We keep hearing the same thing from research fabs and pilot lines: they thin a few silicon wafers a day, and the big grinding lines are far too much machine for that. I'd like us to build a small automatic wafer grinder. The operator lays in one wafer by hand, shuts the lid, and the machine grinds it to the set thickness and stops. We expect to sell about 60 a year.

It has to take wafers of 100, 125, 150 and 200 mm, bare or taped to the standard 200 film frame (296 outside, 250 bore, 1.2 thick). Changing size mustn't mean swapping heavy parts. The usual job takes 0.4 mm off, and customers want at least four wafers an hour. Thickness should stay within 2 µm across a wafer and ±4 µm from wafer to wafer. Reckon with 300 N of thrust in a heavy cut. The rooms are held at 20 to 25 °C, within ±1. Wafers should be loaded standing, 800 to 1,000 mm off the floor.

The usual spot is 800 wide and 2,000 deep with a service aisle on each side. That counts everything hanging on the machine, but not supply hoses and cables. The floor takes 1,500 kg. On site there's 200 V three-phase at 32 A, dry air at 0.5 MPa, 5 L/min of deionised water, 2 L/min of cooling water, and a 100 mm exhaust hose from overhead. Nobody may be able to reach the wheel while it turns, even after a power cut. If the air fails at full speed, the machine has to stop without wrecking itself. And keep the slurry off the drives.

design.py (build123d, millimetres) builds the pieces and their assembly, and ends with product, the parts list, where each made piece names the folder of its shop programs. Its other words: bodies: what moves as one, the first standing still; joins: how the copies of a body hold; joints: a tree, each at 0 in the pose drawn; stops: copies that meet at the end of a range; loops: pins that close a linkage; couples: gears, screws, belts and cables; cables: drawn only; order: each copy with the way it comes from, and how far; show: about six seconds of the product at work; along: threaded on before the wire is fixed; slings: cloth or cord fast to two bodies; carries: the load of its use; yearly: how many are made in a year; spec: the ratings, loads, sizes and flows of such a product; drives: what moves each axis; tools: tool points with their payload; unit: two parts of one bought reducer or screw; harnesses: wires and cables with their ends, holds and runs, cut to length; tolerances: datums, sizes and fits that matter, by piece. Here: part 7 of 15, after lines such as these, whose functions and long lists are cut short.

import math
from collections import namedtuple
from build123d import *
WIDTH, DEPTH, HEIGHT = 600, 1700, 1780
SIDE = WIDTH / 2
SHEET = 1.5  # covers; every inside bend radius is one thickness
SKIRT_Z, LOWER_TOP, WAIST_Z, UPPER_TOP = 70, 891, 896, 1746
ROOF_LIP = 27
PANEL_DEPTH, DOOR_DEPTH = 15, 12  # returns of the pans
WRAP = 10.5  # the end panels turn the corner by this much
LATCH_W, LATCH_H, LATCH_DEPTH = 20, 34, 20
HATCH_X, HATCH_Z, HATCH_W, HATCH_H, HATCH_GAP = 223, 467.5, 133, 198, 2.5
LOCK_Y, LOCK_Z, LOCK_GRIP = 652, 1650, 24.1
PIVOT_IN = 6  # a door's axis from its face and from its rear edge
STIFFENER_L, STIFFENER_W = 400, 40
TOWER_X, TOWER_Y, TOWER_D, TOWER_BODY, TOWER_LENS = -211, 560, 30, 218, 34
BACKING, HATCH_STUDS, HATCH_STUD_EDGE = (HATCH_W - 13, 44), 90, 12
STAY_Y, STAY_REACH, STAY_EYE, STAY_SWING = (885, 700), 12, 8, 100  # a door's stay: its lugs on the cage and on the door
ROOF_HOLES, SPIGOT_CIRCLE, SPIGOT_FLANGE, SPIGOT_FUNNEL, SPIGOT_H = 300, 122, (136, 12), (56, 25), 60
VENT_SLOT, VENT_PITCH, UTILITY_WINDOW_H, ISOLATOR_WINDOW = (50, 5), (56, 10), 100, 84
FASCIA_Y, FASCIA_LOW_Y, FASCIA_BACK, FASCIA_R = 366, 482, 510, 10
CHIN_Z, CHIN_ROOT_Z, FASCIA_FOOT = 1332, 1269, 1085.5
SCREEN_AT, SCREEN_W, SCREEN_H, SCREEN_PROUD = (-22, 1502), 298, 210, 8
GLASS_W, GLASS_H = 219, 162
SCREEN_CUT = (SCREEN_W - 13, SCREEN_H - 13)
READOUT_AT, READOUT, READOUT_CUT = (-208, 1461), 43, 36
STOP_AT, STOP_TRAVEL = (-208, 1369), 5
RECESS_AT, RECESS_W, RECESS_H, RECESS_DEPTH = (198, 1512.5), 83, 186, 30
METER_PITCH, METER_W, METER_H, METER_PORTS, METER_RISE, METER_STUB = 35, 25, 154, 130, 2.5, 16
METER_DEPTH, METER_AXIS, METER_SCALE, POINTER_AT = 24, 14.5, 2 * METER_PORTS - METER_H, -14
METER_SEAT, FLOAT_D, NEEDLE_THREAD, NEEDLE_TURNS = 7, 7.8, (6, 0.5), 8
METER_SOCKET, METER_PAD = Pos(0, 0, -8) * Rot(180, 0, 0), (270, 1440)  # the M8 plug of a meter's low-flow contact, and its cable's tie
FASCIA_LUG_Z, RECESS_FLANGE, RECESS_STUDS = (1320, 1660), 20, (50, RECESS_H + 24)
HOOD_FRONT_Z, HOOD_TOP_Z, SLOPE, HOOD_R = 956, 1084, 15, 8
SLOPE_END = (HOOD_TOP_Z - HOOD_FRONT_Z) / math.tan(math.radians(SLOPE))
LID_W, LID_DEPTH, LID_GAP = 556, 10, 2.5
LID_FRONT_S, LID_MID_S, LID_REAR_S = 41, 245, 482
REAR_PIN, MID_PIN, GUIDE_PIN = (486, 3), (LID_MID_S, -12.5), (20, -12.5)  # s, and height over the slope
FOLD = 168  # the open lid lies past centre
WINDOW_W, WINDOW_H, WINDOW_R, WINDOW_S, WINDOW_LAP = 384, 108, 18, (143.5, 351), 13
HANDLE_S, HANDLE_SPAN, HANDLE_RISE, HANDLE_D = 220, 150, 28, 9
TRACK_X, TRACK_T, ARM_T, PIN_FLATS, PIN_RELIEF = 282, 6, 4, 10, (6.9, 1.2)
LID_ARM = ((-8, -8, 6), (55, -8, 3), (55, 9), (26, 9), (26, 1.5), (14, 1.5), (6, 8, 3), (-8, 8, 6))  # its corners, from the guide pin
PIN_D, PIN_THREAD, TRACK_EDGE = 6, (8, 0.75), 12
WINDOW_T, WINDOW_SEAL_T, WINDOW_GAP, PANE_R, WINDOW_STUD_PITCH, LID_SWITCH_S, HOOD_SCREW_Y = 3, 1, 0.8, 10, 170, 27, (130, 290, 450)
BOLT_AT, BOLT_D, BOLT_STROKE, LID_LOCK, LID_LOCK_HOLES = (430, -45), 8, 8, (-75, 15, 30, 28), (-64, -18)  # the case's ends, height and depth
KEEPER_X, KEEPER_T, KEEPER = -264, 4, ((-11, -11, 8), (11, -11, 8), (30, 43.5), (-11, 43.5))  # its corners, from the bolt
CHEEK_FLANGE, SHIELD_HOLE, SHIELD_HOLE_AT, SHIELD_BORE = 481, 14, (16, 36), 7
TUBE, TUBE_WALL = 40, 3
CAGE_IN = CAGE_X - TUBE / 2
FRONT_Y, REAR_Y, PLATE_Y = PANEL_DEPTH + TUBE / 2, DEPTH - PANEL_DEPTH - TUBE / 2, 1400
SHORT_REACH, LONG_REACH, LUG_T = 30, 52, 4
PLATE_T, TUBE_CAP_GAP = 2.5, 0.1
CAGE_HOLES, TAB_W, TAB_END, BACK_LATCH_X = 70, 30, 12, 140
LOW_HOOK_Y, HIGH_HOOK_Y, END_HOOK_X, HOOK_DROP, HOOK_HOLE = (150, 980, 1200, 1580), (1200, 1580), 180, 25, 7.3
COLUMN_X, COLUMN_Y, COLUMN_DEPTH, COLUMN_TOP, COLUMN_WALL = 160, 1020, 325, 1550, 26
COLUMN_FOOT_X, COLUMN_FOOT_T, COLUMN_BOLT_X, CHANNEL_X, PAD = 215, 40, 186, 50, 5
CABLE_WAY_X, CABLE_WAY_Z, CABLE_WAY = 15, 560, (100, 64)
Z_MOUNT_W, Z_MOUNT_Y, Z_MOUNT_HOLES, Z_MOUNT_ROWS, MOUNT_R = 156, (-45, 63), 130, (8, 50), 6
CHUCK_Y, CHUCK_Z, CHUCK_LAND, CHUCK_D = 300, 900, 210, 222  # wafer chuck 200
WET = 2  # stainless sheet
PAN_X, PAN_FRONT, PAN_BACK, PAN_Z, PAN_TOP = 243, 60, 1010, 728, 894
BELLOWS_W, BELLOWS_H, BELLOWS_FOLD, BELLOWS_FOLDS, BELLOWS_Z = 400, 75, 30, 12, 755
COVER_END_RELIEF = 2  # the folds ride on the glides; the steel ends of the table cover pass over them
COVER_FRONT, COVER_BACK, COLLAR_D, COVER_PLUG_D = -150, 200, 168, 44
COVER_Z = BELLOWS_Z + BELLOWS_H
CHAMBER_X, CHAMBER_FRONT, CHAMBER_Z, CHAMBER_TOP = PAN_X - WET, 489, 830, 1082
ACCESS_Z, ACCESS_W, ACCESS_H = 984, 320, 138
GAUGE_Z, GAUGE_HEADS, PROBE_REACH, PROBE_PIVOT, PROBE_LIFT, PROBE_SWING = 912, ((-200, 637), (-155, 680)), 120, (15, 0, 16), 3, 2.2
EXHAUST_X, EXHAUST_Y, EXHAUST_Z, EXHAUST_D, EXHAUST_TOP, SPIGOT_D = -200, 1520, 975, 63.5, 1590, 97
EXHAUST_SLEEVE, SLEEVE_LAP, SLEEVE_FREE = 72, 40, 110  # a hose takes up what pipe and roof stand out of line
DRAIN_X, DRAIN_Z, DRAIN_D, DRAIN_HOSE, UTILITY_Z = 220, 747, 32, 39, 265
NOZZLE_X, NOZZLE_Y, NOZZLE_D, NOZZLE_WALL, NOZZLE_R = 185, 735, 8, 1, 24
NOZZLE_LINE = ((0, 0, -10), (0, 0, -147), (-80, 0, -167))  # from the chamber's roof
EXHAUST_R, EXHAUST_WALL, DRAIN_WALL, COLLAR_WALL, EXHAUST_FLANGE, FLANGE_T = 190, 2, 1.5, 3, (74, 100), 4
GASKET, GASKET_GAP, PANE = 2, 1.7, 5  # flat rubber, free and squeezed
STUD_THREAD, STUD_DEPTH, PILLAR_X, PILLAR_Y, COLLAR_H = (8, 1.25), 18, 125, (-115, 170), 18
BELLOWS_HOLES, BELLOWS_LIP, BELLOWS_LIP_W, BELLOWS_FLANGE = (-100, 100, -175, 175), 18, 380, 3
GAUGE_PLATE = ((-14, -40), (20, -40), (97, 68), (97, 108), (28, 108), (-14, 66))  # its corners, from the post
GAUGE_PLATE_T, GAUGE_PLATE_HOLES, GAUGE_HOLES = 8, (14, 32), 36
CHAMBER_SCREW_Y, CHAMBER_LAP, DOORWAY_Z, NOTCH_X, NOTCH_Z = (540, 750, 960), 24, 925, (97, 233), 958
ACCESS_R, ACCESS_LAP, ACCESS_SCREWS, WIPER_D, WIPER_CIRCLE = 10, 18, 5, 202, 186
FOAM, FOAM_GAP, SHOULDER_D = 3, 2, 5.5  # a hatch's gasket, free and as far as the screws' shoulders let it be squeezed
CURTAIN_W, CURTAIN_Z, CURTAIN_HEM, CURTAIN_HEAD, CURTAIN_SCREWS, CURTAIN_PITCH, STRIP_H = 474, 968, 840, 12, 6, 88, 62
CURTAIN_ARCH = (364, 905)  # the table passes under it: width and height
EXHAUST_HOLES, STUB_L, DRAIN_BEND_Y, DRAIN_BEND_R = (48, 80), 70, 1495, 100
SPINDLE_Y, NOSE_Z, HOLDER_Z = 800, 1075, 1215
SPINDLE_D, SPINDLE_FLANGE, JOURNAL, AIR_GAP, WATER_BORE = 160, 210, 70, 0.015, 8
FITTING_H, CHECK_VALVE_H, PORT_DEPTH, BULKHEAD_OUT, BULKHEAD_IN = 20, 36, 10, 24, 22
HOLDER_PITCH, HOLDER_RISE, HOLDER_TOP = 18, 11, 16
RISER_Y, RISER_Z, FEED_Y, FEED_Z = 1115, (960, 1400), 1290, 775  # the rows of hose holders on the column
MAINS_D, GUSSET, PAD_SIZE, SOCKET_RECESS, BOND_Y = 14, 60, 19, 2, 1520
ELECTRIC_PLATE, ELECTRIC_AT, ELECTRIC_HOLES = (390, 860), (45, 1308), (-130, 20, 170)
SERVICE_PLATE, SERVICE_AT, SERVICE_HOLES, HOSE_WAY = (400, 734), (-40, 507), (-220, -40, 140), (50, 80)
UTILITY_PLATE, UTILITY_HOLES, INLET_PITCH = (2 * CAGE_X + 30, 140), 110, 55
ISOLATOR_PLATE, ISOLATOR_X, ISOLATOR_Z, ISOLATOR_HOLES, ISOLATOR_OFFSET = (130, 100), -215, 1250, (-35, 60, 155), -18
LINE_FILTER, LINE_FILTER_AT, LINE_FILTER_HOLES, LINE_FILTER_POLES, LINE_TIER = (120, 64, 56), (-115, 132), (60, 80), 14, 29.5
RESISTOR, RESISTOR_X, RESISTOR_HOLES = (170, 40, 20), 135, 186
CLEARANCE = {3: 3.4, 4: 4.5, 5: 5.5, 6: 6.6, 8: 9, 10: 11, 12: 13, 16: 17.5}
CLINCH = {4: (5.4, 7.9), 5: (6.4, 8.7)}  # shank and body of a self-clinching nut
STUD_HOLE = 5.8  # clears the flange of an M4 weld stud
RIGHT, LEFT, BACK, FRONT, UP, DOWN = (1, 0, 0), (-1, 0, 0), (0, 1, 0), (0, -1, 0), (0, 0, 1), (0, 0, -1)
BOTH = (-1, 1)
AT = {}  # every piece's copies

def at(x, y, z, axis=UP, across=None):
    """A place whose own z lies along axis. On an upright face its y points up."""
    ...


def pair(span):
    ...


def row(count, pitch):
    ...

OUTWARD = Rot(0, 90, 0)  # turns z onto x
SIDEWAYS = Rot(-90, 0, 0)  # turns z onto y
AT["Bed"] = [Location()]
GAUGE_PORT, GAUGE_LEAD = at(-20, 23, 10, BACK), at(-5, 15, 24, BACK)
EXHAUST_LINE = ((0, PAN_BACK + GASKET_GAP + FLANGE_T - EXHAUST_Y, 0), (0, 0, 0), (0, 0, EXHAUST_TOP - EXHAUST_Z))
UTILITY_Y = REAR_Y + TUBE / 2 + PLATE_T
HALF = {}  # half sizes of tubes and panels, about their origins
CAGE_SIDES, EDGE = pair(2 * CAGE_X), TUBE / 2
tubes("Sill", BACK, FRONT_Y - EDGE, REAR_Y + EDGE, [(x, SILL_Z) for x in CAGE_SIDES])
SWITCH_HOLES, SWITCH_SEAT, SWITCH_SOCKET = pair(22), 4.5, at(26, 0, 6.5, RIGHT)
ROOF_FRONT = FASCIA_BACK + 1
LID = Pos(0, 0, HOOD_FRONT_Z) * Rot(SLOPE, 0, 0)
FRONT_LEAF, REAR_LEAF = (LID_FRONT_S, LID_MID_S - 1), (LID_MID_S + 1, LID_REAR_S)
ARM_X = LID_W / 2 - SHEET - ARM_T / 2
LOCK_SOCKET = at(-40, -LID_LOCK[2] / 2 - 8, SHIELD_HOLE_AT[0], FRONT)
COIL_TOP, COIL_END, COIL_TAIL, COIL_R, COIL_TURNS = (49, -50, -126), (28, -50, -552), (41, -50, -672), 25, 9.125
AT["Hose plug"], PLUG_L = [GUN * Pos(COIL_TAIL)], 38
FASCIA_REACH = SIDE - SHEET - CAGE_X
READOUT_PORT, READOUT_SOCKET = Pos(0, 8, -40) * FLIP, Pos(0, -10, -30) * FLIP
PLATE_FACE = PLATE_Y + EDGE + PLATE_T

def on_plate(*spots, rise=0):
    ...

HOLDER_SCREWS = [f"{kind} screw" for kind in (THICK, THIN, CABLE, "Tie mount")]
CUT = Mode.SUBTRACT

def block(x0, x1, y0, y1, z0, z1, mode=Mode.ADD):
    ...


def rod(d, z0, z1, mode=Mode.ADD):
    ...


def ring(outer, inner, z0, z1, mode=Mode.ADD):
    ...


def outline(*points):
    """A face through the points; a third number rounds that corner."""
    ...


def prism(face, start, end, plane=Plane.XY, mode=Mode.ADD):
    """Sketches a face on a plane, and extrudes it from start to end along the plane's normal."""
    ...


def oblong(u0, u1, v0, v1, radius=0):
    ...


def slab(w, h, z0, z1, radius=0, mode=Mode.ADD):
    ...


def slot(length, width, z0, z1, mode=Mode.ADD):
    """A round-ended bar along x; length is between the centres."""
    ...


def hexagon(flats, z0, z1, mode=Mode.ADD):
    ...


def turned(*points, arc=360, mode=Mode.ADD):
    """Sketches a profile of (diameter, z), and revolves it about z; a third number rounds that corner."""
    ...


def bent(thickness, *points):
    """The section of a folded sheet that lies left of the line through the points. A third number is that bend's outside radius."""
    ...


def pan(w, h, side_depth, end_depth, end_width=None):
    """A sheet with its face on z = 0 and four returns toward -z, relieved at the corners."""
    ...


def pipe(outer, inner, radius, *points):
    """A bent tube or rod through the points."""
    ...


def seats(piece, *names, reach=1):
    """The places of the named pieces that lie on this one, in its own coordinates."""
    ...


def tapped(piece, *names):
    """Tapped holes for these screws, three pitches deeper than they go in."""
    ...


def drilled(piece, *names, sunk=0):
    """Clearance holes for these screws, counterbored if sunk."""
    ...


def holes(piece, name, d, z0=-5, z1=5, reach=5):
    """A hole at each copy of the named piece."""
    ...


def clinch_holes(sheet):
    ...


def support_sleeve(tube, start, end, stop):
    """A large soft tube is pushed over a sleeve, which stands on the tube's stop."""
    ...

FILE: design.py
def make_drain_hose():
    drop, start = UTILITY_Z - DRAIN_Z, AT["Drain hose"][0].position.Y
    with BuildPart() as hose:
        pipe(DRAIN_HOSE, DRAIN_D, DRAIN_BEND_R, (0, 0, 0), (0, DRAIN_BEND_Y - start, 0), (0, DRAIN_BEND_Y - start, drop), (0, UTILITY_Y - 8 - start, drop))
    return hose.part


def make_hose_clip(hose):
    with BuildPart() as clip:
        block(-9, 9, hose / 2 - 0.5, hose / 2 + 8.5, -6, 6)
        rod(hose + 1.4, -4.5, 4.5)
        rod(hose - 0.2, -6, 6, CUT)
    return clip.part


def make_table_cover():
    x = BELLOWS_W / 2 + WET
    with BuildPart() as cover:
        prism(bent(WET, (x, -BELLOWS_H), (x, WET), (-x, WET), (-x, -BELLOWS_H)), -COVER_BACK, -COVER_FRONT, Plane.XZ)
        rod(COLLAR_D - 2 * COLLAR_WALL, 0, WET, CUT)
        drilled("Table cover", "Cover screw")
        holes("Table cover", "Cover plug", COVER_PLUG_D)
        clinch_holes("Table cover")
    return cover.part


def make_cover_collar():
    with BuildPart() as collar:
        ring(COLLAR_D, COLLAR_D - 2 * COLLAR_WALL, 0, COLLAR_H)
    return collar.part


def arch(relief=0):
    """The outline of a bellows flange."""
    x, inner, low = BELLOWS_W / 2, BELLOWS_W / 2 - BELLOWS_FOLD, BELLOWS_H - BELLOWS_FOLD + relief
    return outline((x, 0), (x, BELLOWS_H, WET), (-x, BELLOWS_H, WET), (-x, 0), (-inner, 0), (-inner, low), (inner, low), (inner, 0))


def make_cover_end():
    with BuildPart() as end:
        prism(arch(COVER_END_RELIEF), 0, WET)
    return end.part


def make_bellows(name, length):
    wall, flange = 2.5, BELLOWS_FLANGE

    def pleat(k):
        dent = (BELLOWS_FOLD - wall - 1) * (k % 2) + 1
        x, y = BELLOWS_W / 2 - dent, BELLOWS_H - dent
        half = [(x - wall, y - wall), (x - wall, 0), (x, 0), (x, y)]
        z = flange + k * (length - 2 * flange) / (2 * BELLOWS_FOLDS)
        return Wire.make_polygon([(u, v, z) for u, v in half] + [(-u, v, z) for u, v in half[::-1]])

    with BuildPart() as bellows:
        add(Solid.make_loft([pleat(k) for k in range(2 * BELLOWS_FOLDS + 1)], ruled=True))
        for z in (0, length - flange):
            prism(arch(), z, z + flange)
        block(*pair(BELLOWS_LIP_W), BELLOWS_H, BELLOWS_H + 2 * WET, length - flange, length)
        block(*pair(BELLOWS_LIP_W), BELLOWS_H + WET, BELLOWS_H + 2 * WET, length, length + BELLOWS_LIP)  # this lip lies on the table cover
        block(*pair(BELLOWS_LIP_W), BELLOWS_H, BELLOWS_H + BELLOWS_LIP, 0, flange)
        drilled(name, "Inner bellows screw", "Outer bellows screw")
    return bellows.part


def make_gauge_plate():
    with BuildPart() as plate:
        prism(outline(*[(*corner, 4) for corner in GAUGE_PLATE]), 0, GAUGE_PLATE_T)
        drilled("Gauge plate", "Gauge plate screw", "Gauge screw")
    return plate.part


def make_gauge_head():
    with BuildPart() as head:
        slab(60, 30, 0, 32, 3)
        block(8, 30, -3.1, 3.1, 10, 22, CUT)
        with Locations(Pos(PROBE_PIVOT) * SIDEWAYS):
            rod(4.1, -10, 10, CUT)
        with GridLocations(GAUGE_HOLES, 0, 2, 1):
            rod(4, 0, 8, CUT)
        with Locations(GAUGE_PORT):  # push-in port of the air lift
            ring(9, 4, -8, 0)
    return head.part


def make_gauge_probe():
    tip = CHUCK_Z + PROBE_LIFT - GAUGE_Z - GAUGE_PLATE_T
    with BuildPart() as probe:
        block(10, PROBE_REACH + 4, -3, 3, 13, 19)
        with Locations(Pos(PROBE_PIVOT) * SIDEWAYS):
            rod(4, -9.9, 9.9)
        with Locations((PROBE_REACH, 0)):
            turned((0, tip), (1, tip), (4, tip + 5), (4, 13), (0, 13))
    return probe.part


def make_chamber_shell():
    low = CHAMBER_Z - CHAMBER_TOP
    with BuildPart() as shell:
        prism(bent(WET, (CHAMBER_X, low), (CHAMBER_X, 0), (-CHAMBER_X, 0), (-CHAMBER_X, low)), SPINDLE_Y - PAN_BACK + WET, SPINDLE_Y - CHAMBER_FRONT, Plane.XZ)
        rod(SPINDLE_D + 6, -WET, 0, CUT)
        with Locations(seats("Chamber shell", "Hatch gasket")):
            slab(ACCESS_W, ACCESS_H, -WET, 0, ACCESS_R, CUT)
        holes("Chamber shell", "Nozzle union", 16.3)
        holes("Chamber shell", "Leak union", 14.3)
        clinch_holes("Chamber shell")
    return shell.part


def make_chamber_front():
    low, notch, (left, right) = DOORWAY_Z - CHAMBER_TOP, NOTCH_Z - CHAMBER_TOP, NOTCH_X
    with BuildPart() as wall:
        prism(outline((-CHAMBER_X, low), (left, low), (left, notch), (right, notch), (right, low), (CHAMBER_X, low), (CHAMBER_X, 0, 2 * WET), (-CHAMBER_X, 0, 2 * WET)), 0, WET)
        clinch_holes("Chamber front")
    return wall.part


def make_chamber_back():
    low = PAN_TOP - CHAMBER_LAP - CHAMBER_TOP
    with BuildPart() as wall:
        prism(outline((-CHAMBER_X, low), (CHAMBER_X, low), (CHAMBER_X, 0, 2 * WET), (-CHAMBER_X, 0, 2 * WET)), 0, WET)
        holes("Chamber back", "Exhaust gasket", EXHAUST_D - 3)
        holes("Chamber back", "Probe union", 12.3)
        holes("Chamber back", "Gauge gland", 12.3)
        clinch_holes("Chamber back")
    return wall.part


def hatch_plate(thickness):
    slab(ACCESS_W + 2 * ACCESS_LAP, ACCESS_H + 2 * ACCESS_LAP, 0, thickness, 8)


def make_chamber_hatch():
    with BuildPart() as hatch:
        hatch_plate(PANE)
        holes("Chamber hatch", "Hatch screw", SHOULDER_D + 0.5, -PANE, 0)
    return hatch.part


def make_hatch_gasket():  # closed-cell EPDM
    with BuildPart() as gasket:
        hatch_plate(FOAM)
        slab(ACCESS_W, ACCESS_H, 0, FOAM, ACCESS_R, CUT)
        holes("Hatch gasket", "Hatch screw", SHOULDER_D + 0.5, -PANE - FOAM_GAP, 0)
    return gasket.part


def make_spindle_wiper():
    with BuildPart() as wiper:
        ring(WIPER_D, SPINDLE_D - 0.6, 0, GASKET)
        drilled("Spindle wiper", "Wiper screw")
    return wiper.part


def make_wiper_ring():
    with BuildPart() as clamp:
        ring(WIPER_D, SPINDLE_D + 10, 0, WET)
        drilled("Wiper ring", "Wiper screw")
    return clamp.part


def make_splash_curtain():
    with BuildPart() as curtain:
        block(*pair(CURTAIN_W), CURTAIN_HEM - CURTAIN_Z, CURTAIN_HEAD, 0, GASKET)
        prism(oblong(*pair(CURTAIN_ARCH[0]), COVER_Z - CURTAIN_Z, CURTAIN_ARCH[1] - CURTAIN_Z, 6), 0, GASKET, mode=CUT)
        drilled("Splash curtain", "Curtain screw")
    return curtain.part


def make_curtain_strip():
    with BuildPart() as strip:
        slab(CURTAIN_W, STRIP_H, 0, WET, 2)
        block(NOTCH_X[0], CURTAIN_W, -STRIP_H, NOTCH_Z - CURTAIN_Z, 0, WET, CUT)
        drilled("Curtain strip", "Curtain screw")
    return strip.part


def make_coolant_nozzle():
    with BuildPart() as nozzle:
        pipe(NOZZLE_D, NOZZLE_D - 2 * NOZZLE_WALL, NOZZLE_R, *NOZZLE_LINE)
    return nozzle.part


def exhaust_plate(name, thickness):
    with BuildPart() as plate:
        slab(*EXHAUST_FLANGE, 0, thickness, 8)
        rod(EXHAUST_D - 3, 0, thickness, CUT)
        drilled(name, "Exhaust screw")
    return plate.part


def make_exhaust_flange():
    return exhaust_plate("Exhaust flange", FLANGE_T)


def make_exhaust_gasket():
    return exhaust_plate("Exhaust gasket", GASKET)


def make_exhaust_pipe():
    with BuildPart() as tube:
        pipe(EXHAUST_D, EXHAUST_D - 2 * EXHAUST_WALL, EXHAUST_R, *EXHAUST_LINE)
    return tube.part


# ---------------------------------------------------------------- cage


def cage_tube(name, tapped_for=(), drilled_for=()):
    half, bore = HALF[name][2], TUBE - 2 * TUBE_WALL
    with BuildPart() as tube:
        slab(TUBE, TUBE, -half, half, TUBE_WALL + 1)
        slab(bore, bore, -half, half, 1, CUT)
        tapped(name, *tapped_for)
        drilled(name, *drilled_for, sunk=TUBE)
    return tube.part


def make_sill():
    return cage_tube("Sill", ["Panel peg"], ["Cage screw"])


def make_front_post():
    return cage_tube("Front post")


def make_middle_post():
    return cage_tube("Middle post", ["Door hinge screw"])


def make_rear_post():
    return cage_tube("Rear post", ["Utility plate screw"])


def make_fascia_post():
    return cage_tube("Fascia post", drilled_for=["Fascia screw"])


def make_waist_rail():
    return cage_tube("Waist rail", drilled_for=["Hood screw"])


def make_top_rail():
    return cage_tube("Top rail", ["Door switch screw", *HOLDER_SCREWS])


def make_rear_rail():
    return cage_tube("Rear rail", ["Panel peg", "Shelf screw"])


def make_end_cross_tube():
    return cage_tube("End cross tube", ["Panel peg", "Tray screw", "Drive screw"])


def make_plate_cross_tube():
    return cage_tube("Plate cross tube", ["Electrical plate screw", "Service plate screw", "Tray screw", *HOLDER_SCREWS])


def make_roof_cross_tube():
    return cage_tube("Roof cross tube", ["Roof screw", "Tube holder screw"])


def make_tube_cap():  # it lies back in an open end, to leave room for the weld
    width = TUBE - 2 * (TUBE_WALL + TUBE_CAP_GAP)
    with BuildPart() as cap:
        slab(width, width, -2 * LUG_T, -LUG_T, 1)
    return cap.part


def lug(reach, hole=5):
    with BuildPart() as tab:
        prism(outline((0, -TAB_W / 2), (reach + TAB_END, -TAB_W / 2, LUG_T), (reach + TAB_END, TAB_W / 2, LUG_T), (0, TAB_W / 2)), -LUG_T, 0)
        with Locations((reach, 0)):
            rod(hole, -LUG_T, 0, CUT)
    return tab.part


def make_short_lug():
    return lug(SHORT_REACH)


def make_long_lug():
    return lug(LONG_REACH)


def make_fascia_lug():
    return lug(FASCIA_REACH)


def make_stay_lug():
    return lug(STAY_REACH, STAY_EYE)


def make_gland_gusset():
    half = GUSSET / 2
    with BuildPart() as gusset:
        prism(outline((-half, -half), (half, -half, half - 5), (half, half), (8 - half, half), (-half, half - 8)), -LUG_T, 0)
        rod(25.3, -LUG_T, 0, CUT)
    return gusset.part


# ---------------------------------------------------------------- panels, doors and roof


def latch_holes(name):
    with Locations(seats(name, "Panel latch")):
        slab(LATCH_W - 2.8, LATCH_H - 2.8, -SHEET, 0, mode=CUT)


def side_panel(name):
    with BuildPart() as panel:
        pan(2 * HALF[name][0], 2 * HALF[name][1], PANEL_DEPTH, PANEL_DEPTH)
        latch_holes(name)
    return panel.part


def other_hand(piece):
    with BuildPart() as mirrored:
        add(piece)
        mirror(about=Plane.YZ, mode=Mode.REPLACE)
    return mirrored.part


def make_left_front_panel():
    return side_panel("Left front panel")


def make_left_rear_panel():
    return side_panel("Left rear panel")


def make_left_upper_panel():
    return side_panel("Left upper panel")


def make_right_front_panel():
    return other_hand(make_left_front_panel())


def make_right_rear_panel():
    return other_hand(make_left_rear_panel())


def make_right_upper_panel():
    return other_hand(make_left_upper_panel())


def end_pan(name):
    pan(WIDTH, 2 * HALF[name][1], WRAP, PANEL_DEPTH, WIDTH - 2 * PANEL_DEPTH - 2)
    latch_holes(name)


def make_front_panel():
    with BuildPart() as panel:
        end_pan("Front panel")
        with Locations(seats("Front panel", "Front hatch")):
            slab(HATCH_W, HATCH_H, -SHEET, 0, 1, CUT)
        holes("Front panel", "Panel key plug", 12.2)
    return panel.part


def vents(columns, rows):
    with GridLocations(*VENT_PITCH, columns, rows):
        slab(*VENT_SLOT, -2 * SHEET, 2 * SHEET, mode=CUT)


def make_lower_back_panel():
    with BuildPart() as panel:
        end_pan("Lower back panel")
        with Locations(seats("Lower back panel", "Utility plate", reach=50)):
            slab(2 * CAGE_IN, UTILITY_WINDOW_H, 0, DEPTH - UTILITY_Y + 1, 10, CUT)
    return panel.part


def make_upper_back_panel():
    with BuildPart() as panel:
        end_pan("Upper back panel")
        with Locations(seats("Upper back panel", "Isolator", reach=50)):
            slab(ISOLATOR_WINDOW, ISOLATOR_WINDOW, 0, DEPTH - UTILITY_Y + 1, 6, CUT)
        with Locations(seats("Upper back panel", "Cabinet fan")):
            vents(2, 9)
        with Locations(seats("Upper back panel", "Vent filter")):
            vents(4, 6)
        drilled("Upper back panel", "Fan screw")
    return panel.part


def make_panel_hook():
    reach = PANEL_DEPTH + EDGE - SHEET
    with BuildPart() as hook:
        prism(bent(SHEET, (reach, -HOOK_DROP), (reach, SHEET), (-TAB_END, SHEET)), *pair(TAB_W), Plane.XZ)
        rod(HOOK_HOLE, 0, SHEET, CUT)
    return hook.part


def make_panel_latch():
    with BuildPart() as cup:
        slab(LATCH_W, LATCH_H, 0, 1, 1)
        slab(LATCH_W - 3, LATCH_H - 3, -LATCH_DEPTH, 0)
        slab(LATCH_W - 6, LATCH_H - 6, 12 - LATCH_DEPTH, 1, 1, CUT)
        rod(5.5, -LATCH_DEPTH, 0, CUT)
    return cup.part


def make_front_hatch():
    with BuildPart() as hatch:
        slab(HATCH_W - 2 * HATCH_GAP, HATCH_H - 2 * HATCH_GAP, -SHEET, 0, 1)
    return hatch.part


def make_hatch_backing():
    with BuildPart() as backing:
        slab(*BACKING, -SHEET, 0, 3)
        holes("Hatch backing", "Hatch stud", STUD_HOLE)
    return backing.part


def make_panel_key_plug():
    with BuildPart() as plug:
        turned((0, -12), (12, -12), (12, 0), (19, 0), (19, 1.5), (16, 3), (0, 3))
        slab(2, 8, -6, 3, mode=CUT)
    return plug.part


def make_left_door():
    with BuildPart() as door:
        pan(2 * HALF["Left door"][0], 2 * HALF["Left door"][1], DOOR_DEPTH, DOOR_DEPTH)
        holes("Left door", "Door lock", 16.2)
    return door.part


def make_right_door():
    return other_hand(make_left_door())


def make_door_stiffener():  # runs on from a hinge's leaf
    y, high = STIFFENER_W / 2, DOOR_DEPTH - SHEET
    with BuildPart() as stiffener:
        prism(bent(SHEET, (-y, high), (-y, 0), (y, 0), (y, high)), *pair(STIFFENER_L), Plane.YZ)
    return stiffener.part


def make_door_hinge_arm():
    with BuildPart() as arm:
        prism(outline((-3, 0), (-3, -20), (42, -20), (42, -12), (3, -12), (3, 0)), -20, 20)
        rod(7, -20, 20)
        block(-5, 5, -5, 5, -8, 8, CUT)
        rod(4, -8, 8)
        drilled("Door hinge arm", "Door hinge screw")
    return arm.part


def make_door_hinge_leaf():
    with BuildPart() as leaf:
        rod(8, -7.95, 7.95)
        block(SHEET - PIVOT_IN, -3.1, -30, 1, -7.95, 7.95)
        rod(4.06, -8, 8, CUT)
    return leaf.part


def make_door_lock():
    with BuildPart() as barrel:
        turned((10.1, -18), (16, -18), (16, 0), (26, 0), (26, 2), (21, 5), (10.1, 5))
    return barrel.part


def make_door_lock_plug():
    with BuildPart() as plug:
        rod(10, -LOCK_GRIP, 6)
        slab(6, 6, -LOCK_GRIP - 1.8, -LOCK_GRIP)
        rod(4, -LOCK_GRIP - 2, 8 - LOCK_GRIP, CUT)
        rod(16, 5.1, 10)
        prism(outline((-7, -3), (-4, -21, 3), (4, -21, 3), (7, -3)), 5.1, 9)  # drop lever
        slab(2, 7, 4, 10, mode=CUT)
    return plug.part


def make_door_lock_cam():
    with BuildPart() as cam:
        with Locations((11, 0)):
            slot(22, 13, 0, 2)
        slab(6.05, 6.05, 0, 2, mode=CUT)
        for s in BOTH:  # ramps draw the door onto its seal
            prism(outline((2.5 * s, 0), (7 * s, 0), (7 * s, 1.6)), 6, 30, Plane.YZ, CUT)
    return cam.part


def make_door_buffer():
    with BuildPart() as buffer:
        turned((0, 0), (20, 0), (16, PANEL_DEPTH - SHEET), (0, PANEL_DEPTH - SHEET))
    return buffer.part


def make_interlock_half(with_socket=False):
    with BuildPart() as case:
        slab(36, 26, 0, 13, 2)
        with Locations([(x, 0) for x in SWITCH_HOLES]):
            turned((0, 0), (STUD_HOLE, 0), (STUD_HOLE, 1), (4.5, 1), (4.5, SWITCH_SEAT), (11, SWITCH_SEAT), (11, 13), (0, 13), mode=CUT)
        if with_socket:
            with Locations(SWITCH_SOCKET):  # M8
                ring(8, 5.6, -8, 0)
    return case.part


def make_actuator_pad():
    with BuildPart() as pad:
        slab(36, 26, -LUG_T, 0, 2)
        tapped("Actuator pad", "Door switch screw")
    return pad.part


def make_roof():
    half = (DEPTH - ROOF_FRONT) / 2
    with BuildPart() as roof:
        prism(bent(SHEET, (SIDE, -ROOF_LIP), (SIDE, 0), (-SIDE, 0), (-SIDE, -ROOF_LIP)), 2 * SHEET - half, half, Plane.XZ)
        prism(bent(SHEET, (half, -ROOF_LIP), (half, 0), (0, 0)), 2 * SHEET - SIDE, SIDE - 2 * SHEET, Plane.YZ)
        holes("Roof", "Tower body", 22.3)
        holes("Roof", "Roof spigot", SPIGOT_D + 1)
        drilled("Roof", "Roof screw", "Spigot screw")
    return roof.part


def make_foam_strip(length, width, thickness):
    with BuildPart() as strip:
        block(*pair(length), 0, width, 0, thickness)
    return strip.part


def make_tower_body():
    with BuildPart() as body:
        turned((0, -14), (22, -14), (22, 0), (TOWER_D + 6, 0), (TOWER_D + 6, 4), (TOWER_D, 6), (TOWER_D, TOWER_BODY), (12, TOWER_BODY), (12, 0), (0, 0))
    return body.part


def make_tower_lens():
    with BuildPart() as lens:
        ring(TOWER_D, 12, 0, TOWER_LENS)
        chamfer(lens.edges().filter_by(GeomType.CIRCLE).group_by(SortBy.RADIUS)[-1], 0.6)
    return lens.part


def make_tower_cap():
    with BuildPart() as cap:
        turned((0, 0), (TOWER_D, 0), (TOWER_D, 10, 2), (0, 10))
    return cap.part


def make_roof_spigot():
    (flange, thick), (bore, funnel) = SPIGOT_FLANGE, SPIGOT_FUNNEL
    foot, neck, mouth = EXHAUST_TOP + SLEEVE_FREE - HEIGHT, EXHAUST_D, SPIGOT_D - 9
    with BuildPart() as spigot:
        turned((bore, foot), (neck - 3, foot), (neck, foot + 4), (neck, -SHEET - thick), (flange, -SHEET - thick), (flange, -SHEET), (SPIGOT_D, -SHEET),
               (SPIGOT_D, SPIGOT_H - 3), (SPIGOT_D - 3, SPIGOT_H), (mouth, SPIGOT_H), (mouth, funnel), (bore, 0))
        tapped("Roof spigot", "Spigot screw")
    return spigot.part


DUCT_CUFF, CUFF_D, DUCT_PITCH = 88, 104, 14.5
DUCT_BENDS = ((72, 78), (430, 38), (2000, 3))  # radius and angle of each stretch


def duct_section(s, d):
    """A circle across the duct, s along it from the cuff."""
    x, z, lean = 0, DUCT_CUFF, 0
    for radius, angle in DUCT_BENDS:
        turn = min(s / radius, math.radians(angle))
        x, z = x + radius * (math.cos(lean) - math.cos(lean + turn)), z + radius * (math.sin(lean + turn) - math.sin(lean))
        s, lean = s - radius * turn, lean + turn
    return Wire.make_circle(d / 2, Plane((x, 0, z), x_dir=BACK, z_dir=(math.sin(lean), 0, math.cos(lean))))


def make_exhaust_duct():
    ribs = int(sum(radius * math.radians(angle) for radius, angle in DUCT_BENDS) / DUCT_PITCH)
    with BuildPart() as duct:
        add([Solid.make_loft([duct_section((k + part) * DUCT_PITCH, d) for part, d in ((0, 93), (0.5, 100), (1, 93))]) for k in range(ribs)])
        add(Solid.make_loft([duct_section(k * DUCT_PITCH, 86) for k in range(ribs + 1)], ruled=True), mode=CUT)
        turned((SPIGOT_D - 0.6, 3), (CUFF_D, 3), (CUFF_D, DUCT_CUFF - 2), (CUFF_D - 3, DUCT_CUFF), (86, DUCT_CUFF), (86, DUCT_CUFF - 6), (SPIGOT_D - 0.6, DUCT_CUFF - 12))
    return duct.part


# ---------------------------------------------------------------- hood and lid

HOOD_LINE = ((SLOPE_END, HOOD_TOP_Z - WAIST_Z), (0, HOOD_FRONT_Z - WAIST_Z, HOOD_R))
DRIP_X = PAN_X - 5  # the hood's foot sheds into the pan


def make_hood():
    x = SIDE - SHEET
    with BuildPart() as hood:
        prism(bent(SHEET, (CHAMBER_FRONT - 1, HOOD_TOP_Z - WAIST_Z), *HOOD_LINE, (0, 0), (PAN_FRONT + 6, 0)), -x, x, Plane.YZ)
        for s in BOTH:
            block(s * (DRIP_X - 0.5), s * SIDE, 0, PAN_FRONT + 6, 0, 2 * SHEET, CUT)
        with Locations(AT["Hood"][0].inverse() * LID):
            prism(oblong(-LID_W / 2 - LID_GAP, LID_W / 2 + LID_GAP, LID_FRONT_S - 3.5, REAR_PIN[0] + 1, 2), -5, 5, mode=CUT)
    return hood.part


def make_left_hood_cheek():
    bend = 2 * SHEET
    with BuildPart() as cheek:
        prism(outline((0, bend), (CHEEK_FLANGE + 2, bend), (CHEEK_FLANGE + 2, 0), (FASCIA_BACK, 0), (FASCIA_BACK, HOOD_TOP_Z - WAIST_Z), *HOOD_LINE), 0, SHEET, Plane.YZ)
        prism(bent(SHEET, (0, 10), (0, 0), (SIDE - DRIP_X, 0)), -CHEEK_FLANGE, 0, Plane.XZ)
        holes("Left hood cheek", "Hood nut", CLINCH[5][0])
    return cheek.part


def make_right_hood_cheek():
    return other_hand(make_left_hood_cheek())


def make_splash_shield():  # dams the cheek's ledge, which sheds into the pan
    width, height = SIDE - SHEET - DRIP_X, HOOD_TOP_Z - WAIST_Z - 3 * SHEET
    with BuildPart() as shield:
        prism(outline((0, 0, SHEET + 0.2), (width, 0), (width, height), (0, height)), *pair(SHEET), Plane.XZ)
        holes("Splash shield", "Shield grommet", SHIELD_HOLE)
    return shield.part


def guide_travel(fold):
    """How far the guide pins have run up their tracks when the lid is folded by this angle."""
    reach, a = MID_PIN[0] - GUIDE_PIN[0], math.radians(fold)
    pin = (MID_PIN[0] - reach * math.cos(a), MID_PIN[1] - reach * math.sin(a))
    return REAR_PIN[0] - GUIDE_PIN[0] - math.sqrt(math.dist(pin, REAR_PIN) ** 2 - (REAR_PIN[1] - GUIDE_PIN[1]) ** 2)


def make_lid_track():
    start, end, top = -1, round(guide_travel(FOLD) - 0.1, 2), -GUIDE_PIN[1] - SHEET
    with BuildPart() as track:
        prism(oblong(1 - TRACK_EDGE, end + TRACK_EDGE, -TRACK_EDGE, top, 2), -TRACK_T / 2, TRACK_T / 2, Plane.YZ)
        with Locations(Plane.YZ.location * Pos((start + end) / 2, 0)):
            slot(end - start, PIN_D + 0.2, -TRACK_T, TRACK_T, CUT)
    return track.part


def lid_leaf(name, span):
    pan(LID_W, span[1] - span[0], LID_DEPTH, LID_DEPTH)
    with Locations(seats(name, "Window gasket")):
        slab(WINDOW_W, WINDOW_H, 0, SHEET, WINDOW_R, CUT)


def make_front_lid_leaf():
    with BuildPart() as leaf:
        lid_leaf("Front lid leaf", FRONT_LEAF)
        drilled("Front lid leaf", "Handle screw")
    return leaf.part


def make_rear_lid_leaf():
    with BuildPart() as leaf:
        lid_leaf("Rear lid leaf", REAR_LEAF)
    return leaf.part


def make_lid_arm():
    with BuildPart() as arm:
        prism(outline(*LID_ARM), -ARM_T / 2, ARM_T / 2, Plane.YZ)
        with Locations(OUTWARD):
            rod(PIN_THREAD[0], -ARM_T, ARM_T, CUT)
    return arm.part


def make_guide_pin():
    tip, (root, width) = ARM_X - ARM_T / 2 - TRACK_X - TRACK_T, PIN_RELIEF
    with BuildPart() as pin:
        turned((0, tip), (PIN_D - 1, tip), (PIN_D, tip + 0.5), (PIN_D, -ARM_T - 1), (PIN_THREAD[0], -ARM_T), (PIN_THREAD[0], -width), (root, -width), (root, 0), (0, 0))
        hexagon(PIN_FLATS, 0, 4)
    return pin.part


def make_lid_lock():  # a spring throws its bolt, and only current draws it back: the lid stays shut until the spindle stands
    start, end, high, deep = LID_LOCK
    with BuildPart() as case:
        prism(oblong(start, end, *pair(high), 3), 0, deep)
        rod(BOLT_D + 0.1, 3, deep, CUT)
        with Locations([(x, 0) for x in LID_LOCK_HOLES]):
            turned((0, 0), (7, 0), (7, 1), (CLEARANCE[5], 1), (CLEARANCE[5], SWITCH_SEAT), (14, SWITCH_SEAT), (14, deep), (0, deep), mode=CUT)
        with Locations(LOCK_SOCKET):  # M12
            ring(12, 8.5, -8, 0)
    return case.part


def make_lid_lock_bolt():
    tip = LID_LOCK[3] + BOLT_STROKE + 2
    with BuildPart() as bolt:
        turned((0, BOLT_STROKE + 3), (BOLT_D, BOLT_STROKE + 3), (BOLT_D, tip - 1), (BOLT_D - 2, tip), (0, tip))
    return bolt.part


def make_lid_keeper():  # hangs from the rear leaf
    with BuildPart() as keeper:
        prism(outline(*KEEPER), *pair(KEEPER_T), Plane.YZ)
        with Locations(OUTWARD):
            rod(BOLT_D + 2, -KEEPER_T, KEEPER_T, CUT)
    return keeper.part


def make_window():
    with BuildPart() as pane:
        slab(WINDOW_W + 2 * WINDOW_LAP, WINDOW_H + 2 * WINDOW_LAP, -WINDOW_T, 0, PANE_R)
        holes("Window", "Window stud", 4.5)
    return pane.part


def make_window_gasket():
    with BuildPart() as gasket:
        slab(WINDOW_W + 2 * WINDOW_LAP, WINDOW_H + 2 * WINDOW_LAP, -WINDOW_SEAL_T, 0, PANE_R)
        slab(WINDOW_W - 2, WINDOW_H - 2, -WINDOW_SEAL_T, 0, WINDOW_R - 1, CUT)
        holes("Window gasket", "Window stud", STUD_HOLE)
    return gasket.part


def hinge_leaf(plate, length, knuckle, with_pin):
    """One leaf of a piano hinge along x; plate is its section."""
    rolls = row(13, length / 13)[with_pin::2]
    with BuildPart() as leaf:
        prism(plate, -length / 2, length / 2, Plane.YZ)
        with Locations(OUTWARD):
            rod(knuckle, -length / 2, length / 2)
            with Locations([(0, 0, x) for x in rolls]):
                rod(knuckle + 0.4, -length / 26 - 0.1, length / 26 + 0.1, CUT)
            rod(knuckle - 2 + 0.06 * (not with_pin), -length / 2, length / 2, Mode.ADD if with_pin else CUT)
    return leaf.part


def make_lid_hinge_fixed_leaf():
    drop = HOOD_TOP_Z - AT["Lid hinge fixed leaf"][0].position.Z
    return hinge_leaf(oblong(0, 19, drop, drop + 1).rotate(Axis.Z, -SLOPE), LID_W + 4, 6, True)


def make_lid_hinge_moving_leaf():
    return hinge_leaf(outline((-19, -REAR_PIN[1]), (-0.5, -REAR_PIN[1]), (0, 1 - REAR_PIN[1]), (-19, 1 - REAR_PIN[1])), LID_W + 4, 6, False)


def make_fold_hinge_rear_leaf():
    return hinge_leaf(oblong(0, 1, 0, 10.5), LID_W - 36, 4.5, True)


def make_fold_hinge_front_leaf():
    return hinge_leaf(oblong(-1, 0, 0, 10.5), LID_W - 36, 4.5, False)


def make_lid_handle():
    x = HANDLE_SPAN / 2
    with BuildPart() as handle:
        pipe(HANDLE_D, 0, 12, (-x, 0, 0), (-x, 0, HANDLE_RISE), (x, 0, HANDLE_RISE), (x, 0, 0))
        with GridLocations(HANDLE_SPAN, 0, 2, 1):
            rod(4, 0, 11, CUT)
    return handle.part


def make_gun_clip():
    with BuildPart() as clip:
        prism(bent(0.8, (13, 34), (10, 29), (10, 0.8), (-10, 0.8), (-10, 29), (-13, 34)), -8, 8, Plane.YZ)
        rod(STUD_HOLE, 0, 0.8, CUT)
    return clip.part


def make_air_gun():
    with BuildPart() as gun:
        prism(outline((0, -10), (90, -10), (95, -40, 4), (115, -40, 4), (115, 10, 8), (0, 10)), -10, 10, Plane.YZ)
        with Locations((0, 105)):
            rod(6, -110, -40)
    return gun.part


def make_coiled_hose():
    steps = round(8 * COIL_TURNS)
    points = [(0, -26, -14), (3, -39, -46), (10, -43, -82), (19, -40, -107), (37, -30, -121)]
    for k in range(steps + 1):  # it hangs, so the upper turns are drawn further apart
        part, a = k / steps, math.radians(45 * k + 110)
        points.append(Vector(COIL_TOP) + (Vector(COIL_END) - Vector(COIL_TOP)) * (1.36 * part - 0.36 * part ** 2) + Vector(-math.cos(a), math.sin(a)) * COIL_R)
    with BuildPart() as hose:
        with BuildLine():
            stretch = Line((0, 0, 0), (0, -4, 0))
            for spot in (*points, Vector(COIL_TAIL) + Vector(10, -2, 104)):
                stretch = TangentArc(stretch @ 1, spot, tangent=stretch % 1)
            Spline(stretch @ 1, COIL_TAIL, tangents=(stretch % 1, DOWN))
        with BuildSketch(Plane.XZ):
            Circle(3)
            Circle(2, mode=CUT)
        sweep()
    return hose.part


def make_hose_plug():
    with BuildPart() as plug:
        turned((4, 0), (12, 0), (12, -12), (9, -12), (9, -24), (12, -24), (12, -PLUG_L), (4, -PLUG_L))
        hexagon(12, -21, -15)
    return plug.part


# ---------------------------------------------------------------- fascia and controls

FASCIA_LINE = [(y - FASCIA_Y, z - HEIGHT, *radius) for y, z, *radius in (
    (FASCIA_BACK, HEIGHT), (FASCIA_Y, HEIGHT, FASCIA_R), (FASCIA_Y, CHIN_Z, 2 * SHEET), (FASCIA_LOW_Y, CHIN_ROOT_Z), (FASCIA_LOW_Y, FASCIA_FOOT))]


def make_fascia():
    with BuildPart() as fascia:
        prism(bent(SHEET, *FASCIA_LINE), SHEET - SIDE, SIDE - SHEET, Plane.YZ)
        for name, size in (("Touch panel", SCREEN_CUT), ("Vacuum readout", (READOUT_CUT, READOUT_CUT)), ("Meter recess", (RECESS_W, RECESS_H))):
            with Locations(seats("Fascia", name)):
                slab(*size, -5, 5, mode=CUT)
        for name, d in (("Stop switch", 22.3), ("Key switch", 22.3), ("Power lamp", 16.2)):
            holes("Fascia", name, d)
    return fascia.part


def make_fascia_cheek():
    with BuildPart() as cheek:
        prism(outline(*FASCIA_LINE, (FASCIA_BACK - FASCIA_Y, FASCIA_FOOT - HEIGHT)), -SHEET / 2, SHEET / 2, Plane.YZ)
    return cheek.part


def make_meter_recess():
    x, y = RECESS_W / 2 + SHEET, RECESS_H / 2 + SHEET
    with BuildPart() as recess:
        prism(bent(SHEET, (-y - RECESS_FLANGE, -SHEET), (-y, -SHEET), (-y, -RECESS_DEPTH), (y, -RECESS_DEPTH), (y, -SHEET), (y + RECESS_FLANGE, -SHEET)), 2 * SHEET - x, x - 2 * SHEET, Plane.YZ)
        prism(bent(SHEET, (-x, -0.5), (-x, -RECESS_DEPTH), (x, -RECESS_DEPTH), (x, -0.5)), 2 * SHEET - y, y - 2 * SHEET, Plane.XZ)
        holes("Meter recess", "Recess stud", STUD_HOLE)
        holes("Meter recess", "Flowmeter", 9)  # for the contacts' plugs
        holes("Meter recess", "Flowmeter nut", 12.3)
    return recess.part


def make_flowmeter():
    with BuildPart() as meter:
        slab(METER_W, METER_H, 0, 5)
        with GridLocations(0, METER_PORTS, 1, 2):
            slab(METER_W, METER_H - METER_PORTS, 5, METER_DEPTH, 2)
            ring(12, 8, -METER_STUB, 0)
            rod(5, 0, METER_AXIS, CUT)
        with Locations(Pos(0, 0, METER_AXIS) * SIDEWAYS):
            rod(METER_SEAT, *pair(METER_PORTS), CUT)
        ring(8, 5.5, METER_SOCKET.position.Z, 0)
        with Locations((0, -METER_PORTS / 2)):  # needle valve
            rod(6, 10, METER_DEPTH, CUT)
        with Locations((METER_W / 2 - 1.5, 0, METER_DEPTH)):  # rail of the set pointer
            slab(3, METER_SCALE, -3, 0)
            with Locations((0, POINTER_AT)):
                prism(outline((-9, 0), (0, -2), (0, 2)), 0, 1)
                rod(6, 0, 4)
    return meter.part


def make_flowmeter_tube():
    half = METER_SCALE / 2
    with BuildPart() as tube:
        with Locations(Pos(0, 0, METER_AXIS) * SIDEWAYS):
            turned((8, -half), (17, -half), (17, half), (11, half))
            for z in row(9, 10):  # scale
                ring(18, 16.4, z - 0.3, z + 0.3, CUT)
    return tube.part


def make_flowmeter_float():
    with BuildPart() as ball:
        Sphere(FLOAT_D / 2)
    return ball.part


def make_flowmeter_knob():
    with BuildPart() as knob:
        with Locations((0, -METER_PORTS / 2)):
            turned((0, 14), (6, 14), (6, 24), (9, 24), (9, 33), (17, 33), (17, 47, 2), (0, 47))
    return knob.part


FLAP_AT, FLAP = (-136, -49), (17, 68)
SCREEN_SOCKETS = [at(x, -SCREEN_CUT[1] / 2, -28, FRONT) for x in row(4, 45)]


def make_touch_panel():
    with BuildPart() as housing:
        slab(SCREEN_W, SCREEN_H, 0, SCREEN_PROUD, 3)
        chamfer(housing.edges().group_by(Axis.Z)[-1], 1.5)
        slab(SCREEN_CUT[0] - 0.4, SCREEN_CUT[1] - 0.4, -44, 0)
        slab(GLASS_W, GLASS_H, SCREEN_PROUD - 4, SCREEN_PROUD, mode=CUT)
        with Locations(FLAP_AT):  # flap of the service port
            slab(*FLAP, SCREEN_PROUD - 2, SCREEN_PROUD, mode=CUT)
            slab(FLAP[0] - 2, FLAP[1] - 2, SCREEN_PROUD - 2, SCREEN_PROUD)
        with Locations(SCREEN_SOCKETS):
            slab(16, 14, -SOCKET_RECESS, 0, mode=CUT)
    return housing.part


def make_touch_glass():
    with BuildPart() as glass:
        slab(GLASS_W - 2.4, GLASS_H - 2.4, SCREEN_PROUD - 4, SCREEN_PROUD - 2.5)
    return glass.part


def make_rear_clamp(w, h):
    with BuildPart() as clamp:
        slab(w + 10, h + 10, -SHEET - 8, -SHEET)
        slab(w - 0.4, h - 0.4, -SHEET - 8, -SHEET, mode=CUT)
    return clamp.part

def make_vacuum_readout():
    with BuildPart() as readout:
        slab(READOUT, READOUT, 0, 6, 3)
        slab(16, READOUT + 8, 0, 4, 1)
        slab(READOUT_CUT - 0.4, READOUT_CUT - 0.4, -30, 0)
        with Locations(READOUT_PORT):
            ring(9, 4, -10, 0)
        with Locations(READOUT_SOCKET):
            slab(10, 6, -5, 0, mode=CUT)
        block(-13, 13, -6, 12, 5, 6, CUT)
        with Locations([(x, -12) for x in row(3, 9)]):  # keys
            slab(7, 3, 6, 6.8, 1)
    return readout.part


def make_readout_display():
    with BuildPart() as display:
        block(-12.9, 12.9, -5.9, 11.9, 5, 5.8)
    return display.part


def make_stop_legend():
    with BuildPart() as legend:
        ring(72, 22.3, 0, 1)
    return legend.part


def contact_block():
    slab(15, 15, -47, -14, 2)


def make_stop_switch():
    with BuildPart() as body:
        turned((0, -14), (22, -14), (22, 1), (29.5, 1), (29.5, 12, 1.2), (18.3, 12), (18.3, 9 - STOP_TRAVEL), (0, 9 - STOP_TRAVEL))
        contact_block()
    return body.part


def make_stop_button():
    with BuildPart() as head:
        turned((0, 9), (18, 9), (18, 20), (39, 20, 1.5), (39, 34, 5), (0, 34))
    return head.part


def make_key_switch():
    with BuildPart() as body:
        turned((0, -14), (22, -14), (22, 0), (29, 0), (29, 9, 2), (16.2, 9), (16.2, -6), (0, -6))
        contact_block()
    return body.part


def make_key():
    with BuildPart() as key:
        rod(16, -6, 10)
        prism(outline((-4, 10), (4, 10), (4, 15), (10, 19, 3), (10, 34, 5), (-10, 34, 5), (-10, 19, 3), (-4, 15)), -1, 1, Plane.YZ)
        with Locations((0, -13, 29)):  # ring and spare key
            Torus(8, 0.8)
        prism(outline((-18, 20, 4), (-18, 38, 4), (-32, 38, 4), (-35, 32), (-54, 32), (-56, 29), (-54, 26), (-35, 26), (-32, 20, 4)), -1, 1, Plane.YZ)
    return key.part


def make_power_lamp():
    with BuildPart() as lamp:
        turned((0, -40), (14, -40), (14, -14), (16, -14), (16, 0), (19, 0), (19, 7, 3), (0, 7))
    return lamp.part


# ---------------------------------------------------------------- electrical bay and services


def make_electrical_plate():
    with BuildPart() as plate:
        slab(*ELECTRIC_PLATE, -PLATE_T, 0, 4)
        drilled("Electrical plate", "Electrical plate screw")
        tapped("Electrical plate", "Drive screw", "DIN rail screw", "Duct screw", "Receiver screw")
        holes("Electrical plate", "Board standoff", 3)
    return plate.part

def make_service_plate():
    with BuildPart() as plate:
        slab(*SERVICE_PLATE, -PLATE_T, 0, 4)
        drilled("Service plate", "Service plate screw")
        tapped("Service plate", "Lubricator screw", "Ejector screw", "Service screw", "Manifold screw", "Tube holder screw")
        for spot, size in (((CABLE_WAY_X, CABLE_WAY_Z), CABLE_WAY), ((-COLUMN_X - PAD - HOLDER_RISE, FEED_Z + 2 * HOLDER_PITCH), HOSE_WAY)):  # ways for the hoses
            with Locations(AT["Service plate"][0].inverse() * on_plate(spot)[0]):
                slab(*size, -PLATE_T, 0, 10, CUT)
    return plate.part


def make_utility_plate():
    with BuildPart() as plate:
        slab(*UTILITY_PLATE, -PLATE_T, 0, 4)
        drilled("Utility plate", "Utility plate screw")
        holes("Utility plate", "Bulkhead union", 20.3)
        holes("Utility plate", "Small bulkhead union", 16.3)
        holes("Utility plate", "Drain stub", DRAIN_D + 0.2, 0, STUB_L, reach=STUB_L / 2)
    return plate.part


def make_isolator_plate():  # its arm carries the mains filter
    (x, y), (u, v), (w, h) = [size / 2 for size in ISOLATOR_PLATE], LINE_FILTER_AT, [span / 2 + TAB_END for span in LINE_FILTER_HOLES]
    with BuildPart() as plate:
        prism(outline((-x, -y), (x, -y), (x, v + h), (u - w, v + h), (u - w, v - h), (-x, v - h)), -PLATE_T, 0)
        fillet(plate.edges().filter_by(Axis.Z), MOUNT_R)
        drilled("Isolator plate", "Utility plate screw")
        holes("Isolator plate", "Isolator", 22.3)
        tapped("Isolator plate", "Drive screw")
    return plate.part


def make_mains_filter():
    length, width, depth = LINE_FILTER
    with BuildPart() as case:
        slab(LINE_FILTER_HOLES[0] + 14, LINE_FILTER_HOLES[1] + 12, 0, 3, 3)
        slab(length - 36, width, 0, depth, 2)
        slab(length, 4 * LINE_FILTER_POLES + 2, LINE_TIER - 12, LINE_TIER + 14)  # terminal blocks
        with Locations([(x, y, LINE_TIER) for x in pair(length) for y in row(4, LINE_FILTER_POLES)]):
            Box(16, 8, 8, mode=CUT)
        drilled("Mains filter", "Drive screw")
    return case.part


def make_braking_resistor():
    length, width, depth = RESISTOR
    with BuildPart() as resistor:
        slab(RESISTOR_HOLES + 14, width - 10, 0, 3, 3)
        slab(length, width, 0, depth)
        with GridLocations(0, width / 6, 1, 5):  # fins
            slab(length, 3, depth - 2, depth, mode=CUT)
        drilled("Braking resistor", "Drive screw")
    return resistor.part


def make_isolator():
    with BuildPart() as body:
        slab(54, 64, -PLATE_T - 58, -PLATE_T, 3)
        rod(22, -16, 0, CUT)
    return body.part


def make_isolator_handle():
    with BuildPart() as handle:
        rod(22, -14, 0)
        slab(66, 66, 0, 6, 5)
        rod(48, 6, 18)
        slab(12, 56, 18, 34, 3)
    return handle.part


def make_bulkhead(d, flats, bore, behind=BULKHEAD_IN):
    with BuildPart() as union:
        rod(d, -behind, 0)
        hexagon(flats, 0, 6)
        rod(0.9 * flats, 6, BULKHEAD_OUT)
        rod(bore, -behind, BULKHEAD_OUT, CUT)
        support_sleeve(bore, -behind, BULKHEAD_OUT, 0)
    return union.part


DRIVE_SOCKETS = [at(x, 71.5, z, BACK, UP) for x, z in zip(pair(-HOLDER_PITCH), (80, 130))]  # a servo drive's motor and encoder sockets, in its top
INVERTER_TERMINALS = [at(45, -103.5, 140, FRONT), at(-25, -103.5, 74, FRONT), at(-45, 103.5, REAR_Y - EDGE - RESISTOR[2] / 2 - PLATE_FACE, BACK, UP)]  # motor, supply, braking resistor
DRIVE_SUPPLY, BRAKE_SUPPLY, INVERTER_BUS = at(0, -71.5, 65, FRONT), at(20, -71.5, 65, FRONT), at(-55, -103.5, 205, FRONT)
INVERTER_BACKUP, INVERTER_RELEASE = at(15, -103.5, 74, FRONT), at(55, -103.5, 74, FRONT)  # 24 V for its safety card, and the output that is live only at standstill
DRIVES = {"Spindle inverter": (150, 232, 232), "Large servo drive": (70, 168, 180), "Small servo drive": (40, 168, 170)}


def bus_sockets(name):
    """The lower and the upper RJ45 socket in a servo drive's front."""
    return [Pos(0, y, DRIVES[name][2] - 2) for y in (-40, 0)]


def make_drive(name):
    w, h, depth = DRIVES[name]
    with BuildPart() as drive:
        slab(w, h, 0, 3)
        slab(w, h - 25, 3, depth - 2)
        with GridLocations(w / 8, 0, 7, 1):  # air ways between the fins
            slab(w / 14, h, 5, round(0.3 * depth) - 4, mode=CUT)
        with Locations((0, 0.28 * h)):  # display and keys
            slab(min(0.8 * w, 70), 0.16 * h, depth - 2, depth)
        with Locations([*DRIVE_SOCKETS, DRIVE_SUPPLY] if "servo" in name else [*INVERTER_TERMINALS, INVERTER_BACKUP, INVERTER_RELEASE]):
            slab(32, 8, -8, 0, mode=CUT)
        with Locations(bus_sockets(name) if "servo" in name else INVERTER_BUS):
            slab(14, 14, -SOCKET_RECESS, 0, mode=CUT)
        drilled(name, "Drive screw")
    return drive.part


def make_din_rail(name, length):
    half = [(13.5, 0), (13.5, 6.5), (17.5, 6.5), (17.5, 7.5), (12.5, 7.5), (12.5, 1)]
    with BuildPart() as rail:  # top-hat rail 35 x 7.5
        prism(outline(*half, *[(-y, z) for y, z in half[::-1]]), -length / 2, length / 2, Plane.YZ)
        drilled(name, "DIN rail screw")
    return rail.part


def rail_foot(w):
    slab(w, 32, 0, 5.5, mode=CUT)
    slab(w, 35.2, 4.4, 5.5, mode=CUT)


RIBBON_SOCKET, ANALOGUE_SOCKET, BUS_SOCKET, PANEL_SOCKET = at(15, 0, 75.5, UP, BACK), at(45, 12, 75.5), at(-45, 0, 75.5), at(47, 50, 45, BACK)
DEVICE_SOCKETS = {"IO module": [(RIBBON_SOCKET, 38, 7)], "Controller": [(ANALOGUE_SOCKET, 16, 11), (BUS_SOCKET, 14, 14), (PANEL_SOCKET, 14, 14)]}
